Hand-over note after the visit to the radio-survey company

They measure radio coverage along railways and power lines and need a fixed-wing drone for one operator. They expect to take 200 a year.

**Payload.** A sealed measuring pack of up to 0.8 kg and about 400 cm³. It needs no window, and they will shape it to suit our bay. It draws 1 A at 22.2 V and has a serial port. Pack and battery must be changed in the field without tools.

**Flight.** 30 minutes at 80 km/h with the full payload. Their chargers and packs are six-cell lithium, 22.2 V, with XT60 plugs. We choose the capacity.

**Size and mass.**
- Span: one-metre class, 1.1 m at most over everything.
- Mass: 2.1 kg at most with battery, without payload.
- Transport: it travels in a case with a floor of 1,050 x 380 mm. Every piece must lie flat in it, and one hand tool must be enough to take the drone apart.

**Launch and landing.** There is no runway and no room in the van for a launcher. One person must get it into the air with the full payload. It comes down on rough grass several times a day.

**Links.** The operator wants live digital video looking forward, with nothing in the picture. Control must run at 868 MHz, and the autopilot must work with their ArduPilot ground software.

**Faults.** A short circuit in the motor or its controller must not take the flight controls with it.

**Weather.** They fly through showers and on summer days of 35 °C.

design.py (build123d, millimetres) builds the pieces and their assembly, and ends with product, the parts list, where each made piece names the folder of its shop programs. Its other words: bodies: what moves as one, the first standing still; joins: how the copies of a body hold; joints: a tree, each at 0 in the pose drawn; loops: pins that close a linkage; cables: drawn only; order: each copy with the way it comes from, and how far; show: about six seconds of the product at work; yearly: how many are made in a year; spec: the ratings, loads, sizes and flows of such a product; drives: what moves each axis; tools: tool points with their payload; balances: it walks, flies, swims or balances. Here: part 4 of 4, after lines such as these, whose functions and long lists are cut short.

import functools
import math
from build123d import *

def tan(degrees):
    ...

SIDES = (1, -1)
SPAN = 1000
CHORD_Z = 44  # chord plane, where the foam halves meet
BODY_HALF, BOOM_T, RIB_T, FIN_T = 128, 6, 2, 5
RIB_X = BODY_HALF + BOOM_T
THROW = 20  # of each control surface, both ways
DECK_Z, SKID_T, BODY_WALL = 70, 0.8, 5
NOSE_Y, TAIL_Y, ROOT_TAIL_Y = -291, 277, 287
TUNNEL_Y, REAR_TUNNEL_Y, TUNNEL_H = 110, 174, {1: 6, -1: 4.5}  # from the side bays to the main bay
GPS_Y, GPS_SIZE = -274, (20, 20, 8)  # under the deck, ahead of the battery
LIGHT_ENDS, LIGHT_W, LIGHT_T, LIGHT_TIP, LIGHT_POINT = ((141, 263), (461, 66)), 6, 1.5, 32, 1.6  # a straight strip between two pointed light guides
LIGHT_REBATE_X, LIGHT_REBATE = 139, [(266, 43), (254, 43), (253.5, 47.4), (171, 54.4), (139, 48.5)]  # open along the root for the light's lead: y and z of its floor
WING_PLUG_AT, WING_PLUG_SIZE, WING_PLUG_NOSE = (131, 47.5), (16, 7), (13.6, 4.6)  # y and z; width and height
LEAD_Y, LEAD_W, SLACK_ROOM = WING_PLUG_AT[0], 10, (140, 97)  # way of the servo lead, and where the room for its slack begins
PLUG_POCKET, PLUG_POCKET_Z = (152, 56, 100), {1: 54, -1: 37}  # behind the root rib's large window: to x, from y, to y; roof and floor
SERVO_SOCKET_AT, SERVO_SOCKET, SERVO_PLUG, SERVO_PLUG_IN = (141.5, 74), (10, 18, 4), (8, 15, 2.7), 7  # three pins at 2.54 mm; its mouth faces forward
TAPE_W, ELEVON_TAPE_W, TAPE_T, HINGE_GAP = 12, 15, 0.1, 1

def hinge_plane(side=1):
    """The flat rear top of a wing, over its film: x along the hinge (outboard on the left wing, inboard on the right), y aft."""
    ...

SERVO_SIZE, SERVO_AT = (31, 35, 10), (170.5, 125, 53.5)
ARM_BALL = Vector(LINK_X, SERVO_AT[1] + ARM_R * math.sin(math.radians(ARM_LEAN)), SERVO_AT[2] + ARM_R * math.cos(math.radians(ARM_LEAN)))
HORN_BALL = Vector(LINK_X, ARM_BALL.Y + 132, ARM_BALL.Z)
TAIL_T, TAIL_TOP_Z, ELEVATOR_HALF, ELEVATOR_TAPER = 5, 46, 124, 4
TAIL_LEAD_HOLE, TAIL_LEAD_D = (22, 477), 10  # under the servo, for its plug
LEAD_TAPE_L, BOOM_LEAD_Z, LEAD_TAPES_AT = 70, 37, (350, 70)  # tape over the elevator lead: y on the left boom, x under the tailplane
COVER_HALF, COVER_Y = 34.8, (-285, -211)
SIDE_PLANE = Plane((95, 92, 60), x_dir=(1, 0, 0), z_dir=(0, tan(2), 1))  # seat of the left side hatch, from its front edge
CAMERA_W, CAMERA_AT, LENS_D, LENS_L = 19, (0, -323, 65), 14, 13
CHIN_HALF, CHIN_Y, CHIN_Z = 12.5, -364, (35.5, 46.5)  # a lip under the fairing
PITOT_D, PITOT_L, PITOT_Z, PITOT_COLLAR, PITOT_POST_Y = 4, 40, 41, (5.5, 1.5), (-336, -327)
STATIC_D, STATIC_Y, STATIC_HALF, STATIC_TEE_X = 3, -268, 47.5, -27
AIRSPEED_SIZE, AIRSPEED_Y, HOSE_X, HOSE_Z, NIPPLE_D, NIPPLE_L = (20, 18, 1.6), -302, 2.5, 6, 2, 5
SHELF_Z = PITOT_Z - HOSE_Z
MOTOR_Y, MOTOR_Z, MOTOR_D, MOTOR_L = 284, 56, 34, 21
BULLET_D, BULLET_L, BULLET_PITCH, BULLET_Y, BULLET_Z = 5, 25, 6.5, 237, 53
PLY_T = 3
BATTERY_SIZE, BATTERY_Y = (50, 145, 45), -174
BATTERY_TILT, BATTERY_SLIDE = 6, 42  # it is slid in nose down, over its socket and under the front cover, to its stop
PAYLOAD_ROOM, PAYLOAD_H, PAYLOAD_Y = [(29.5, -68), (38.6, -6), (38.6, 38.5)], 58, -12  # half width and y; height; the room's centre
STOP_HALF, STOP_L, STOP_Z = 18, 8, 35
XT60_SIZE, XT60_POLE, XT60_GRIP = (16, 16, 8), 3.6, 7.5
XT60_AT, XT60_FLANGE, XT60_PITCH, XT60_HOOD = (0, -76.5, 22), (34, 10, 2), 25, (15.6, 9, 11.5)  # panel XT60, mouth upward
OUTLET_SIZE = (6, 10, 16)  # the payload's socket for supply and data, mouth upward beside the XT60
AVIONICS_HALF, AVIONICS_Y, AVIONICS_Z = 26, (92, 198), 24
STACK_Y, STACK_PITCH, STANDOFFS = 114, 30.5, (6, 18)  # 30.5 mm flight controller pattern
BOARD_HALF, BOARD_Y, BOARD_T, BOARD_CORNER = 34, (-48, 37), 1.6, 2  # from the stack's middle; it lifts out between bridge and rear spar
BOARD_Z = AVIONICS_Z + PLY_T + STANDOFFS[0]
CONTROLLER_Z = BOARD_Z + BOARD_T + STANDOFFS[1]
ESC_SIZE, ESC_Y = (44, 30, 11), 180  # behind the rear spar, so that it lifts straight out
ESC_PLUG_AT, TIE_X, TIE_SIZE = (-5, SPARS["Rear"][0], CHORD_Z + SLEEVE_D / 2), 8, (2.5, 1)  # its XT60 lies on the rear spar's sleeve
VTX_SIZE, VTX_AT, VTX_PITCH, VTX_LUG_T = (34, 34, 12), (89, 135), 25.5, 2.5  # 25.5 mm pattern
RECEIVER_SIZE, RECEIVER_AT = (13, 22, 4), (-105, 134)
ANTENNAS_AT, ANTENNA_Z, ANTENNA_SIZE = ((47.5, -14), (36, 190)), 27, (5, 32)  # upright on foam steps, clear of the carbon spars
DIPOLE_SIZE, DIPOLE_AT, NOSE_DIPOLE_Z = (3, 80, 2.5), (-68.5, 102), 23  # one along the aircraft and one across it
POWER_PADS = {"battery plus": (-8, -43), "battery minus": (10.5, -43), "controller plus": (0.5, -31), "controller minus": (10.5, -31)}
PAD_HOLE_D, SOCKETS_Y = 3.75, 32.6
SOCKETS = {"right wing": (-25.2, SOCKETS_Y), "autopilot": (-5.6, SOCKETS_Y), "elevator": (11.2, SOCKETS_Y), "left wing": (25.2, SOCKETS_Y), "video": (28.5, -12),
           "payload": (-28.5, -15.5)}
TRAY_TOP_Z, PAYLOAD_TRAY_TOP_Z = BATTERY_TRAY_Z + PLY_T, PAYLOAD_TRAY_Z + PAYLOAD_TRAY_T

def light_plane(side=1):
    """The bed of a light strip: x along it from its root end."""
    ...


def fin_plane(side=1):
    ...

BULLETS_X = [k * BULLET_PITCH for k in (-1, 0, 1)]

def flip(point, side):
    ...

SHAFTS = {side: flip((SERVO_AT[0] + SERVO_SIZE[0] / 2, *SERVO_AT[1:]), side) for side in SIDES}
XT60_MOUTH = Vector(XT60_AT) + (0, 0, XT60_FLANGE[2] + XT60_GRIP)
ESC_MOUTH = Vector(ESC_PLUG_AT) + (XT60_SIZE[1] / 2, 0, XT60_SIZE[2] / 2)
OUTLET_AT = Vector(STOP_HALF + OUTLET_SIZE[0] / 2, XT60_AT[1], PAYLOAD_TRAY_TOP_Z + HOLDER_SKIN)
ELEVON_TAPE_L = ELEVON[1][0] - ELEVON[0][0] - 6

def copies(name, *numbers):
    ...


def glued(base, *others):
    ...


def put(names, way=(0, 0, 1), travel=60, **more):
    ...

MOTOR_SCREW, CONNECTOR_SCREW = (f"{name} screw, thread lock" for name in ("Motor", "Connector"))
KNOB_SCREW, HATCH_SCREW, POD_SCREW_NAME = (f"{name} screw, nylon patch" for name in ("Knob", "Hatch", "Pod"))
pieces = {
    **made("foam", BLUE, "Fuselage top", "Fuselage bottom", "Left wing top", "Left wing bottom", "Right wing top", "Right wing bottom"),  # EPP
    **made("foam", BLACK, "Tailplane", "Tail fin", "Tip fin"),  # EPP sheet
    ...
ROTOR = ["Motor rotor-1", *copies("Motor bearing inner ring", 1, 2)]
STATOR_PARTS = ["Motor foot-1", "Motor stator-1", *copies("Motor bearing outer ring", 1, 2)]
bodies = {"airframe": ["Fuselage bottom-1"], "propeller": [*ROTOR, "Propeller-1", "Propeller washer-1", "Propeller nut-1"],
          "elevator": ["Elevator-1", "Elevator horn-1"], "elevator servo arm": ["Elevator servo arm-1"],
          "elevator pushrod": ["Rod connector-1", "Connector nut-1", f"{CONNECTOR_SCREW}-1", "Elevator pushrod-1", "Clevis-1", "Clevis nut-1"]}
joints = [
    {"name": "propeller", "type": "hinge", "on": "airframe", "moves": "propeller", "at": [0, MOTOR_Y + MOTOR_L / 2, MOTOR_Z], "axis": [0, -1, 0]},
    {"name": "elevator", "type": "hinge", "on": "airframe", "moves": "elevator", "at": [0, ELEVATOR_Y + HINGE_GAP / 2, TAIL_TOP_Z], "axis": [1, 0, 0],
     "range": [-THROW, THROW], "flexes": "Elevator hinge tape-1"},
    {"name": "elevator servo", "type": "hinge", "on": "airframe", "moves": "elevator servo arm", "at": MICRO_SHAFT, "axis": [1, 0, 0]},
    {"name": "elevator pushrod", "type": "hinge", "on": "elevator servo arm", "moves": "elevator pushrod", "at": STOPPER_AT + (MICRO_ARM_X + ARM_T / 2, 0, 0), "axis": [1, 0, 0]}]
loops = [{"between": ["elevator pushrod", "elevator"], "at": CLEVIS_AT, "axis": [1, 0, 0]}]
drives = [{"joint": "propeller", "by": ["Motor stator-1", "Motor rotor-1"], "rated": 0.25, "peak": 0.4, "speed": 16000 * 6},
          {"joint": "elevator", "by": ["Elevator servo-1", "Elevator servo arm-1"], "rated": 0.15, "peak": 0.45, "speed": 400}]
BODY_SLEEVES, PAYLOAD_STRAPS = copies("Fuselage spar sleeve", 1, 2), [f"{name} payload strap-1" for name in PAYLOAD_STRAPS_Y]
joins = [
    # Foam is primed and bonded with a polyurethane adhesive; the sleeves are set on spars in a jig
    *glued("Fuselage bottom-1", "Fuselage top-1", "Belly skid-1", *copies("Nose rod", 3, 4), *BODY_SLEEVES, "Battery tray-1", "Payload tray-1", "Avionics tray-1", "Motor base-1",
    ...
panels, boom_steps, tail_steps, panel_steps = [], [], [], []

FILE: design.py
for n, (side, hand) in enumerate(zip(SIDES, ("Left", "Right")), 1):
    name, out, seat = hand.lower(), (side, 0, 0), hinge_plane(side)
    top, bottom, film, rib, elevon, tray, socket = (f"{hand} {piece}-1" for piece in ("wing top", "wing bottom", "wing film", "root rib", "elevon", "servo tray", "tail socket"))
    front, rear = 2 * n - 1, 2 * n
    sleeve_copies, tape = [f"Main spar sleeve-{n}", f"Rear spar sleeve-{n}"], f"Elevon hinge tape-{n}"
    guides, facings, horn_screws, horn_nuts = (copies(piece, front, rear) for piece in ("Light guide", "Boom facing", "Horn screw", "Horn nut"))
    bodies[f"{name} elevon"] = [elevon, f"{hand} horn-1", f"Horn plate-{n}", *horn_screws, *horn_nuts, f"Link ball-{rear}", f"Link screw-{rear}", f"Link nut-{rear}"]
    bodies[f"{name} servo arm"] = [f"Elevon servo arm-{n}", f"Link ball-{front}", f"Link screw-{front}", f"Link nut-{front}"]
    bodies[f"{name} pushrod"] = [*copies("Link eye", front, rear), f"Pushrod stud-{n}", f"Pushrod sleeve-{n}"]
    joints += [
        {"name": f"{name} elevon", "type": "hinge", "on": "airframe", "moves": f"{name} elevon", "at": seat.from_local_coords((side * ELEVON_TAPE_L / 2, HINGE_GAP / 2, 0)),
         "axis": seat.x_dir, "range": [-THROW, THROW], "flexes": tape},
        {"name": f"{name} servo", "type": "hinge", "on": "airframe", "moves": f"{name} servo arm", "at": SHAFTS[side], "axis": [1, 0, 0]},
        {"name": f"{name} pushrod", "type": "ball", "on": f"{name} servo arm", "moves": f"{name} pushrod", "at": flip(tuple(ARM_BALL), side), "axis": [0, 1, 0]}]
    loops.append({"between": [f"{name} pushrod", f"{name} elevon"], "type": "ball", "at": flip(tuple(HORN_BALL), side), "axis": [1, 0, 0]})
    drives.append({"joint": f"{name} elevon", "by": [f"Elevon servo-{n}", f"Elevon servo arm-{n}"], "rated": 0.35, "peak": 0.9, "speed": 500})
    joins += [*glued(bottom, top, *sleeve_copies, tray, rib, f"Tip fin-{n}", f"Front wing rod-{rear}", f"Rear wing rod-{rear}", film),
              *glued(top, *sleeve_copies, rib, f"Tip fin-{n}", f"Front wing rod-{front}", f"Rear wing rod-{front}", f"Light strip-{n}", *guides, film),
              *glued(rib, f"Wing plug-{n}"), *glued(film, tape), *glued(elevon, tape),
              # Each boom is bedded in epoxy on the ends of both sleeves, in a jig that sets the tail's incidence, and bonded along the fuselage's root
              *glued(f"Boom-{n}", *facings, *BODY_SLEEVES), *glued(facings[0], "Fuselage top-1", "Fuselage bottom-1"),
              *glued(socket, f"Boom-{n}", *facings, f"Tail fin-{n}", "Tailplane-1")]
    panels += [
        {"group": f"{name} pushrod", "steps": [
            {"put": [f"Pushrod sleeve-{n}"]}, put(f"Pushrod stud-{n}", (0, 1, 0), 110),
            put([f"Link eye-{front}", f"Link ball-{front}"], (0, -1, 0), 15), put([f"Link eye-{rear}", f"Link ball-{rear}"], (0, 1, 0), 15)]},
        {"group": f"{name} panel", "steps": [
            {"put": [bottom]}, put(sleeve_copies, travel=20), put(tray, travel=20), put(top, travel=30),
            put([f"Front wing rod-{front}", f"Rear wing rod-{front}"], travel=15), put([f"Front wing rod-{rear}", f"Rear wing rod-{rear}"], (0, 0, -1), 15),
            put(rib, (-side, 0, 0), 20), put(f"Wing lock insert-{n}", -SIDE_PLANE.z_dir, 15), put(f"Light strip-{n}", seat.z_dir, 15), put(guides, seat.z_dir, 15),
            put([f"Wing plug-{n}", f"Servo socket-{n}"], (-side, 0, 0), 30), {"put": [film], "in_place": "wound"}, put(f"Tip fin-{n}", out, 15),
            # The servo goes into the finished panel; its plug is fed ahead through the notch, and mated in the root rib's window
            put([f"Elevon servo-{n}", f"Elevon servo arm-{n}"], travel=25), put(copies("Servo screw", *range(4 * n - 3, 4 * n + 1)), travel=15),
            {"put": [f"Servo plug-{n}"], "path": [[0, -SERVO_PLUG_IN - 1, 0], [-side * 30, 0, 0]]},
            put(f"@{name} flap", seat.z_dir, 30), put(f"@{name} pushrod", out, 20),
            put(copies("Link screw", front, rear), out, 20), put(copies("Link nut", front, rear), (-side, 0, 0), 10)]}]
    panels.insert(-1, {"group": f"{name} flap", "steps": [
        {"put": [elevon]}, put(tape, -seat.y_dir, 15), put(f"{hand} horn-1", seat.z_dir, 15), put(horn_screws, seat.z_dir, 20),
        put(f"Horn plate-{n}", -seat.z_dir, 15), put(horn_nuts, -seat.z_dir, 10)]})
    boom_steps += [{"group": f"{name} boom", "steps": [{"put": [f"Boom-{n}"]}, put(facings[0], (-side, 0, 0), 10), put(facings[1], out, 10)]}, put(f"@{name} boom", out, 15)]
    tail_steps += [put(socket, out, 15), put(f"Tail fin-{n}", fin_plane(side).y_dir, 30)]
    panel_steps += [put(f"@{name} panel", out, 180), put(f"Wing lock washer-{n}", SIDE_PLANE.z_dir, 15), put(f"Wing lock screw-{n}", SIDE_PLANE.z_dir, 25)]

order = [
    {"put": ["Fuselage bottom-1"]}, put("Belly skid-1", (0, 0, -1), 10), put(copies("Nose rod", 3, 4)),
    # The straps are threaded on the bench, and hang open until their load is in
    {"group": "battery tray", "steps": [
        {"put": ["Battery tray-1"]}, put(copies("Battery pad", 1, 2), travel=10), {"put": copies("Battery strap", 1, 2), "in_place": "threaded"}]},
    {"group": "payload tray", "steps": [
        {"put": ["Payload tray-1"]}, put(copies("Payload pad", 1, 2), travel=10), put("Socket holder-1", travel=15), put("Payload socket-1", travel=20),
        {"put": PAYLOAD_STRAPS, "in_place": "threaded"}]},
    {"group": "avionics tray", "steps": [{"put": ["Avionics tray-1"]}, put(copies("Tray screw", 1, 2, 3, 4), (0, 0, -1), 25),
                                         put(copies("Board standoff", 1, 2, 3, 4), travel=20)]},
    put("@battery tray"), put("@payload tray"), put("@avionics tray"),
    put(["Static tube-1", "Receiver-1", "Control antenna-1", *copies("Video antenna", 1, 2), "Transmitter cradle-1", *copies("Wing socket", 1, 2)]),
    {"group": "fuselage top", "steps": [{"put": ["Fuselage top-1"]}, put(copies("Nose rod", 1, 2), (0, 0, -1), 30), put("GPS and compass-1", (0, 0, -1), 30)]},
    put(["Motor base-1", *BODY_SLEEVES], travel=20), put("@fuselage top", travel=40),
    # Both XT60 leads are soldered to the board on the bench; the battery's socket is passed under the main spar to its holder
    put(["Power board-1", "Speed controller-1"]), {"put": ["Battery socket-1"], "path": [[0, -9.6, 0], [0, 0, 5], [0, -4.4, 0], [0, 0, 60]]}, put(copies("Socket screw", 1, 2)),
    put(copies("Stack spacer", 1, 2, 3, 4)), put("Flight controller-1"), put(copies("Stack screw", 1, 2, 3, 4), travel=30),
    put("Controller socket-1", travel=30), {"put": ["Controller plug-1"], "path": [[-9, 0, 0], [0, 0, 30]]}, {"put": ["Cable tie-1"], "in_place": "tied"},
    put("Video transmitter-1", travel=40), put(copies("Transmitter screw", 1, 2, 3, 4), travel=30),
    put("Hatch frame-1", travel=20), put(copies("Insert", 1, 2, 3, 4, 5), travel=15),
    put(["Left side frame-1", "Right side frame-1"], SIDE_PLANE.z_dir, 20), put(copies("Insert", 6, 7), SIDE_PLANE.z_dir, 15),
    {"group": "nose", "steps": [
        {"put": ["Nose bulkhead-1"]}, put(copies("Insert", 8, 9), (0, 0, -1), 15), put("Control antenna-2", (0, -1, 0), 50), put("Pitot tube-1", (0, -1, 0), 20),
        {"put": ["Airspeed sensor-1"], "path": [[0, 0, 2], [-22, 0, 0], [0, -50, 0]]}, put("Camera-1", (0, -1, 0), 25),
        put("Camera screw-1", (1, 0, 0), 15), put("Camera screw-2", (-1, 0, 0), 15)]},
    put("@nose", (0, -1, 0), 20), put("Nose pod-1", (0, -1, 0), 80), put(copies(POD_SCREW_NAME, 1, 2), (0, 0, -1), 15), put("Front cover-1", travel=15),
    {"group": "motor", "steps": [{"put": ["Motor bracket-1"]}, put([*STATOR_PARTS, *ROTOR], (0, 1, 0), 20), put(copies(MOTOR_SCREW, 1, 2, 3, 4), (0, -1, 0), 45)]},
    put("@motor", travel=40), put("Wire guide-1", travel=40), put([*copies("Bracket screw", 1, 2, 3, 4), *copies("Guide screw", 1, 2)], travel=40),
    put(copies("Rail nut", *range(1, 7)), (0, 0, -1), 30), {"put": copies("Phase connector", 1, 2, 3), "path": [[0, 13, 0], [0, 0, 30]]},
    # The booms go onto the ends of the sleeves, over the elevator lead in its rebate; the tail is built aside and slid onto both booms
    {"group": "elevator", "steps": [{"put": ["Elevator-1"]}, put("Elevator hinge tape-1", (0, -1, 0), 15), put("Elevator horn-1", travel=15)]},
    {"group": "elevator servo", "steps": [{"put": ["Elevator servo-1", "Elevator servo arm-1"]}, put("Rod connector-1", (-1, 0, 0), 15), put("Connector nut-1", (1, 0, 0), 10)]},
    *boom_steps,
    {"group": "tail", "steps": [
        {"put": ["Tailplane-1"]}, put("Tailplane stiffener-1", (0, -1, 0), 10), put("Tailplane stiffener-2", (0, 1, 0), 10), *tail_steps,
        put("@elevator", travel=30), put("@elevator servo", travel=30), put("Lead tape-2", (0, 0, -1), 10),
        put("Clevis-1", (0, -1, 0), 15), put("Clevis nut-1", (0, -1, 0), 10), put("Elevator pushrod-1", (0, -1, 0), 87), put(f"{CONNECTOR_SCREW}-1", travel=10)]},
    put("@tail", (0, 1, 0), 135), put("Lead tape-1", (-1, 0, 0), 10), put(["Main spar-1", "Rear spar-1"], (1, 0, 0), 440),
    *panels, *panel_steps,
    put("Propeller-1", (0, 1, 0), 25), put("Propeller washer-1", (0, 1, 0), 15), put("Propeller nut-1", (0, 1, 0), 15),
    {"put": ["Battery-1"], "turn": {"at": [0, BATTERY_Y - BATTERY_SIZE[1] / 2, STOP_Z], "axis": [1, 0, 0], "angle": BATTERY_TILT},
     "path": [[0, BATTERY_SLIDE, BATTERY_SLIDE * tan(BATTERY_TILT)], [0, 0, 70]]}, put("Battery plug-1", travel=45),
    # The keepers lie in their recesses, and stay on the knobs' screws once these have been driven through them
    put("Knob keeper-1", travel=10), put(copies("Knob keeper", 2, 3), SIDE_PLANE.z_dir, 10),
    {"put": ["Main hatch-1"], "turn": {"at": [0, COVER_Y[1], DECK_Z], "axis": [1, 0, 0], "angle": 4}, "path": [[0, 7, 0], [0, 0, 30]]},
    {"group": "rear hatch", "steps": [{"put": ["Rear hatch-1"]}, put("Scoop-1", travel=15)]}, put("@rear hatch", travel=20),
    {"put": copies("Side hatch", 1, 2), "path": [SIDE_PLANE.y_dir * 8, SIDE_PLANE.z_dir * 25]},
    put(copies("Hatch washer", 1, 2), travel=10), put(copies(HATCH_SCREW, 1, 2), travel=15)]
for n, way in enumerate([*3 * [(0, 0, 1)], *2 * [SIDE_PLANE.z_dir]], 1):
    order += [{"group": f"knob {n}", "steps": [{"put": [f"Knob-{n}"]}, put(f"{KNOB_SCREW}-{n}", way, 25)]}, put(f"@knob {n}", way, 15)]
order.append(put("Knob cap-1", travel=10))


def lead(d, colours, *points, pitch=0):
    """One core for each colour, bundled on the airframe: straight from point to point, and round each corner at three diameters.

    With a pitch the cores start on a row of pins along x, and gather in the first bend.
    """
    bundle = d / 2 / math.sin(math.pi / len(colours)) if len(colours) > 1 else 0
    bend, spots = 3.05 * d + bundle, [Vector(point) for point in points]
    runs = [(b - a).normalized() for a, b in zip(spots, spots[1:])]
    stations = [(spots[0], runs[0])]
    for spot, before, after in zip(spots[1:], runs, runs[1:]):
        half = before.get_angle(after) / 2
        reach, middle = bend * tan(half), spot + (after - before).normalized() * bend * tan(half) * tan(half / 2)
        stations += [(spot - before * reach, before), *[(middle, before + after)] * (half > 20), (spot + after * reach, after)]
    planes = [Plane(spots[0], z_dir=runs[0])]
    for spot, way in [*stations[1:], (spots[-1], runs[-1])]:
        planes.append(Plane(spot, x_dir=planes[-1].y_dir.cross(way), z_dir=way))
    ways = [[["airframe", plane.from_local_coords(core.position), plane.z_dir] for plane in planes] for core in PolarLocations(bundle, len(colours))]
    if pitch:
        ways.sort(key=lambda way: way[3][1].X)
        ways = [[["airframe", spots[0] + pin.position, runs[0]], *way[3:]] for pin, way in zip(GridLocations(pitch, 1, len(colours), 1), ways)]
    return [{"d": d, "finish": f"{colour} rubber", "through": way} for colour, way in zip(colours, ways)]


def on_board(place, height=0):
    return place[0], STACK_Y + place[1], BOARD_Z + BOARD_T + height


def on_controller(x, y):
    return x, STACK_Y + y, CONTROLLER_Z + BOARD_T + 1.5

def sided(side, *points):
    return [flip(point, side) for point in points]


RED, DARK, HOSE = ["red"], ["black"], ["#d8e4ea"]
SIGNALS = ["black", "red", "#e8b400", "#f0f0ea", "#2e8b4a", "#2a5fc4", "#e2761b", "#8a8a8a", "#7a4fb0"]
WING_CORES, XH_PITCH, PH_PITCH = [*SIGNALS[2::-1], *SIGNALS[3:5]], 2.5, 2  # JST XH and PH
AUTOPILOT_CORES = [*SIGNALS[:1:-1], *SIGNALS[:2]]  # seven signals, ground on pin 8, 5 V on pin 9
AWG12, AWG14, AWG22, COAX, SOCKET_H = 4.2, 3.4, 1.2, 1.1, 7  # outside diameters; height of a plug on the board
BATTERY_END, HOOD_X, HOOD_OUT_Z = BATTERY_Y + BATTERY_SIZE[1] / 2, -XT60_HOOD[0] / 2, XT60_AT[2] - 8.5
ESC_END, ESC_Z = ESC_Y + ESC_SIZE[1] / 2, AVIONICS_Z + PLY_T + 4
VTX_FRONT, RECEIVER_FRONT = VTX_AT[1] - VTX_SIZE[1] / 2, RECEIVER_AT[1] - RECEIVER_SIZE[1] / 2
CONTROLLER_TOP, BOARD_REAR = CONTROLLER_Z + BOARD_T + 1.5, STACK_Y + SOCKETS_Y
BATTERY_PADS, ESC_PADS = ([on_board(POWER_PADS[f"{name} {pole}"], height) for pole in ("plus", "minus")] for name, height in (("battery", -BOARD_T), ("controller", 0)))
SERVO_LEAD_AT = Vector(*SERVO_SOCKET_AT, PLUG_POCKET_Z[-1] + SERVO_SOCKET[2] / 2)
OUTLET_LEAD_AT, NIPPLES_Y = OUTLET_AT + (OUTLET_SIZE[0] / 2, 0, 4), AIRSPEED_Y - 7 - NIPPLE_L
ESC_POLES_Y = [ESC_PLUG_AT[1] + side * XT60_POLE for side in SIDES]
# Rails:
#   22.2 V, 37 A at most: battery, XT60, 12 AWG pair, the power board's shunt. There the motor's branch parts from the other five, each with its own fuse.
#   Motor, 21 A lasting and 34 A for 5 s, on an outlet rated 50 A: two 40 A fuses side by side, which open on a short only; surge diode, capacitor, 12 AWG pair with an XT60,
#     80 A speed controller, three 14 AWG phases, motor. The winding's thermistor has a two-core lead to an analogue input of the flight controller.
#   5 V right, 5 A converter: the right elevon servo (2.6 A stalled) and the elevator servo (1.1 A), each behind a resetting fuse.
#   5 V left, 5 A converter: the left elevon servo (2.6 A) and both light strips (0.4 A each, switched), each behind a resetting fuse.
#     Five-core 22 AWG wing leads (servo signal, its 5 V, ground, the light's two) end in sockets that mate as the panels slide home.
#     The elevator's three-core lead runs along the left boom and plugs into the board.
#   5 V autopilot, 1 A converter behind a diode and a store: 0.5 A through the nine-core lead (5 V, ground, three servos, light, video, volts, amps)
#     to the flight controller, which feeds receiver, GPS with compass and airspeed sensor, and has its own throttle line.
#   12 V video, 1 A converter that the autopilot turns on: 0.67 A to the video transmitter, which feeds the camera through its cable.
#   Payload, 22.2 V, 1 A behind a 2 A fuse: a pair from the board to the payload's socket, whose other two pins take a serial port of the flight controller.
#   Stop: the arming switch on the remote cuts the throttle; pulling the battery's XT60 cuts everything.
leads = [
    # Battery to its plug; the socket past the payload and under the main spar to the power board
    *(lead(AWG12, colour, (x + 15, BATTERY_END, 54), (x, XT60_AT[1], 56), XT60_MOUTH + (x, 0, XT60_SIZE[1] / 2)) for x, colour in ((-XT60_POLE, RED), (XT60_POLE, DARK))),
    *(lead(AWG12, colour, (HOOD_X, XT60_AT[1] + y, HOOD_OUT_Z), (x, XT60_AT[1] + y, z - 5), (x, -20, z), (x, 28, z), (x + 3, turn, z - 3), (*pad[:2], 18), pad)
      for colour, y, x, z, turn, pad in zip((RED, DARK), (2.2, -2.2), (-42.7, -46), (21.5, 26), (67, 80), BATTERY_PADS)),
    # The payload's socket: supply from the board and data from the flight controller, past the payload and under the main spar
    lead(0.9, SIGNALS[1::-1], on_board(SOCKETS["payload"], SOCKET_H), on_board(SOCKETS["payload"], 12), (-26, 60, 42), (30, 56, 34), (43, 40, 33), (43, -24, 33),
         (41, XT60_AT[1] + 2, 17), OUTLET_LEAD_AT + (0, 2, 0), pitch=XH_PITCH),
    lead(0.6, SIGNALS[2:4], on_controller(5.5, -18.75), (5.5, 90, CONTROLLER_TOP), (-6, 86, 50), (-6, 62, 46), (30, 57, 37), (43, 42, 36), (43, -24, 36),
         (43, XT60_AT[1] - 2, 19), OUTLET_LEAD_AT - (0, 2, 0)),
    # Power board to the XT60 on the rear spar, and on to the speed controller; its three phases through their connectors to the motor; its throttle line; the thermistor
    *(lead(AWG12, colour, pad, (*pad[:2], z), (x, pad[1], z), (x, y, ESC_MOUTH.Z), (ESC_MOUTH.X + XT60_SIZE[1] / 2, y, ESC_MOUTH.Z))
      for colour, pad, z, x, y in zip((RED, DARK), ESC_PADS, (54, 49), (43, 38), ESC_POLES_Y)),
    *(lead(AWG12, colour, (ESC_MOUTH.X - XT60_SIZE[1], y, ESC_MOUTH.Z), (x, y, top), (x, end, low), (-ESC_SIZE[0] / 2, end, ESC_Z))
      for colour, y, x, top, end, low in zip((RED, DARK), ESC_POLES_Y, (-36, -43), (52.5, 55), (178, 192), (31, 35))),
    *(lead(AWG14, DARK, (x, ESC_END, ESC_Z + 2), (x, 210, 50), (x, 226, BULLET_Z), (x, BULLET_Y, BULLET_Z)) for x in BULLETS_X),
    *(lead(AWG14, DARK, (x, BULLET_Y + BULLET_L, BULLET_Z), (x, 266.3, BULLET_Z), (0.7 * x, 279.5, 41), (0.7 * x, MOTOR_Y, 40.5)) for x in BULLETS_X),
    lead(0.8, SIGNALS[:3:2], (20, 171, ESC_Z + 4), (20, 171, 59), (12, 145, 59), (5.5, 138, CONTROLLER_TOP), on_controller(5.5, 18.75)),
    lead(0.6, 2 * ["#f0f0ea"], (2.3, MOTOR_Y, 43.1), (2.3, 280, 43.1), (3.2, 266, 57), (3.2, 214, 56), (16, 200, 51), (26, 182, 53), (27, 165, 59), (27, 145, 60),
         (27, STACK_Y + 5.5, CONTROLLER_TOP), on_controller(18.75, 5.5)),
    # Power board to flight controller
    lead(0.7, AUTOPILOT_CORES, on_board(SOCKETS["autopilot"], SOCKET_H), (SOCKETS["autopilot"][0], BOARD_REAR, CONTROLLER_TOP), on_controller(-5.5, 18.75), pitch=PH_PITCH),
    # Through the tunnels to the wing sockets; from each wing's plug to the socket in its root, on to the servo, and along the root to its light strip
    *(lead(AWG22, WING_CORES, on_board(SOCKETS[name], SOCKET_H),
           *sided(side, (SOCKETS["left wing"][0], BOARD_REAR, 48), (30, 132, 47), *way, (RIB_X - 17, *WING_PLUG_AT)), pitch=XH_PITCH)
      for side, name, way in ((1, "left wing", [(52, 114.5, 44.5), (70, 114.5, 44.5), (109, 112, 43.5), (110.5, LEAD_Y, 47.5)]),
                              (-1, "right wing", [(52, 114.5, 47), (68, 114.5, 47), (78, 128, 51), (102, LEAD_Y, 51), (109, LEAD_Y, 47.5)]))),
    *(lead(AWG22, SIGNALS[:3], *sided(side, (RIB_X + 3.3, 128, 48), (142.5, 128, 48), (142.5, 97, 48), *(tuple(SERVO_LEAD_AT + (0, y, 0)) for y in (23, SERVO_SOCKET[1]))))
      for side in SIDES),
    *(lead(AWG22, SIGNALS[:3], *sided(side, *(tuple(SERVO_LEAD_AT + (0, y, 0)) for y in (SERVO_PLUG_IN - SERVO_PLUG[1], -14)), (147, 60, 50), (149, 96, 50), (149, LEAD_Y, 50.5),
                                      (SERVO_AT[0] - SERVO_SIZE[0] / 2 + 0.2, LEAD_Y, 50.5))) for side in SIDES),
    *(lead(0.7, 2 * ["#2a5fc4"], *(light_plane(side).from_local_coords((s, 0, -0.7)) for s in (LIGHT_TIP + 1.5, -3.3)),
           *sided(side, *((138.2, y, z + 1) for y, z in LIGHT_REBATE[2:4]), (137.6, 143, 50.4), (137.2, LEAD_Y + WING_PLUG_SIZE[0] / 2, 49.5))) for side in SIDES),
    # Over the rear spar, across the left bay and along its root, along the boom and under the tailplane to the elevator servo
    lead(0.8, 3 * DARK, on_board(SOCKETS["elevator"], SOCKET_H), (SOCKETS["elevator"][0], BOARD_REAR, 45.5), (20, 140, 51), (30, 140, 57), (48, 146, 57), (50, 166, 50),
         (55, REAR_TUNNEL_Y + 2, 46), (BODY_HALF - 1.2, REAR_TUNNEL_Y + 2, 45.1), *((BODY_HALF - 1.2, y, CHORD_Z) for y in (REAR_TUNNEL_Y + 10, ROOT_TAIL_Y + 3)),
         *((BODY_HALF - 1, y, BOOM_LEAD_Z) for y in (306, 396)), *((125.3, y, BOOM_LEAD_Z) for y in (406, 450)),
         *((x, TAIL_LEAD_HOLE[1], TAIL_TOP_Z - TAIL_T - 1) for x in (116, TAIL_LEAD_HOLE[0])), (*TAIL_LEAD_HOLE, TAIL_TOP_Z), pitch=XH_PITCH),
    # Video transmitter: supply, display data, the camera's cable and two antennas
    lead(0.9, SIGNALS[1::-1], on_board(SOCKETS["video"], SOCKET_H), on_board(SOCKETS["video"], 12), (54, 110, 47.5), (86, 110, 49), (86, VTX_FRONT, 49), pitch=XH_PITCH),
    lead(0.6, SIGNALS[2:4], on_controller(18.75, -5.5), (27, 108.5, CONTROLLER_TOP), (34, 113, 46), (46, 113, 46), (54, 112.5, 48.5), (82, 112.5, 49), (82, VTX_FRONT, 49)),
    lead(1.8, DARK, (4, CAMERA_AT[1] + CAMERA_W / 2, 61), (4, -308, 61), (7, -297, 49), (10, -284, 49), (33, -250, 48), (37, -150, 45), (53.5, -30, 46), (53.5, 0, 48), (50, 45, 51.5), (50, 106.5, 46),
         (91, 106.5, 48), (91, VTX_FRONT, 48)),
    lead(COAX, DARK, (96, VTX_FRONT, 48), (96, 104, 46), (70, 104, 42), (50, 104, 42), (48, 45, 33), (ANTENNAS_AT[0][0], 0, ANTENNA_Z + 2),
         (ANTENNAS_AT[0][0], ANTENNAS_AT[0][1] + 4, ANTENNA_Z + 2)),
    lead(COAX, DARK, (VTX_AT[0] - VTX_SIZE[0] / 2, 140, 47), (68, 140, 47), (68, 157, 50.2), (68, REAR_TUNNEL_Y - 3, 47), (54, REAR_TUNNEL_Y - 3, 43),
         (ANTENNAS_AT[1][0], 177, ANTENNA_Z + 2), (ANTENNAS_AT[1][0], ANTENNAS_AT[1][1] - 4, ANTENNA_Z + 2)),
    # GPS with compass, airspeed sensor, and its hoses to the pitot and the static tube
    lead(0.6, SIGNALS[:6], (0, GPS_Y + GPS_SIZE[1] / 2, 59), (0, -260, 59), (-33, -250, 50), (-37, -150, 48), (-45, -20, 50), (-45, 45, 53), (-14, 76, 52), (-5.5, 88, CONTROLLER_TOP),
         on_controller(-5.5, -18.75)),
    lead(0.6, SIGNALS[:4], *((-HOSE_X, AIRSPEED_Y + 6.5, z) for z in (SHELF_Z + 4.6, 49)), (-6, -284, 49), (-33, -250, 47), (-38, -150, 45.5), (-48, -20, 48), (-47.5, 45, 53),
         (-42, 70, 53), (-28, 108.5, CONTROLLER_TOP), on_controller(-18.75, -5.5)),
    lead(3.5, HOSE, (0, NIPPLES_Y, PITOT_Z), (0, CHIN_Y + PITOT_L + NIPPLE_L, PITOT_Z)),
    lead(3.5, HOSE, *((-2 * HOSE_X, NIPPLES_Y - y, PITOT_Z) for y in (0, 11.5)), (STATIC_TEE_X, NIPPLES_Y - 11.5, CHORD_Z), (STATIC_TEE_X, STATIC_Y - STATIC_D / 2 - NIPPLE_L, CHORD_Z)),
    # Receiver and its two antennas
    lead(0.6, SIGNALS[:4], (-101, RECEIVER_FRONT, 40), (-101, 119.5, 40.2), (-75, 119.5, 40.4), (-70, 110, 45), (-50, 110, 44), (-32, 119.5, CONTROLLER_TOP), on_controller(-18.75, 5.5)),
    lead(COAX, DARK, (-109, RECEIVER_FRONT, 40), (-109, 91, 41), (DIPOLE_AT[0] - 3.5, 91, 41), (DIPOLE_AT[0] - 3.5, DIPOLE_AT[1] - 5, 41)),
    lead(COAX, DARK, (-105, RECEIVER_FRONT, 40), (-105, 95, 43), (-77, 95, 46), (-69, 103.5, 44.5), (-52, 103.5, 43), (-50, 45, 50.5), (-51, -30, 45), (-40, -150, 43), (-33, -250, 40),
         (-27, -284, 33), (-25, -295, 30), (-14, -295, 28), (-5, -294, NOSE_DIPOLE_Z + 3))]
cables = [core for cores in leads for core in cores]

product = {
    "name": "Mini Drak fixed-wing pusher drone",
    "yearly": 200,
    "pieces": pieces, "bodies": bodies, "joins": joins, "joints": joints, "loops": loops, "drives": drives, "cables": cables, "order": order,
    "balances": True,  # it flies
    "tools": [{"on": "Payload tray-1", "at": [0, PAYLOAD_Y, PAYLOAD_TRAY_TOP_Z], "payload_kg": 0.8}],
    "show": [
        {"move": {"propeller": 720}, "seconds": 1, "steady": True},
        {"move": {"left elevon": THROW, "right elevon": -THROW, "propeller": 1800}, "seconds": 1, "steady": True},
        {"move": {"left elevon": -THROW, "right elevon": THROW, "propeller": 2880}, "seconds": 1, "steady": True},
        {"light": True, "seconds": 0.2},
        {"move": {"left elevon": THROW, "right elevon": THROW, "elevator": THROW, "propeller": 3960}, "seconds": 1, "steady": True},
        {"move": {"left elevon": -THROW, "right elevon": -THROW, "elevator": -THROW, "propeller": 5040}, "seconds": 1, "steady": True},
        {"move": {"left elevon": 0, "right elevon": 0, "elevator": 0, "propeller": 6120}, "seconds": 1, "steady": True}],
    "spec": {"size": [SPAN, 950, None], "grams": 1650, "volts": 22.2, "watts": 140, "run_hours": 0.5, "use": "outdoor"},
}
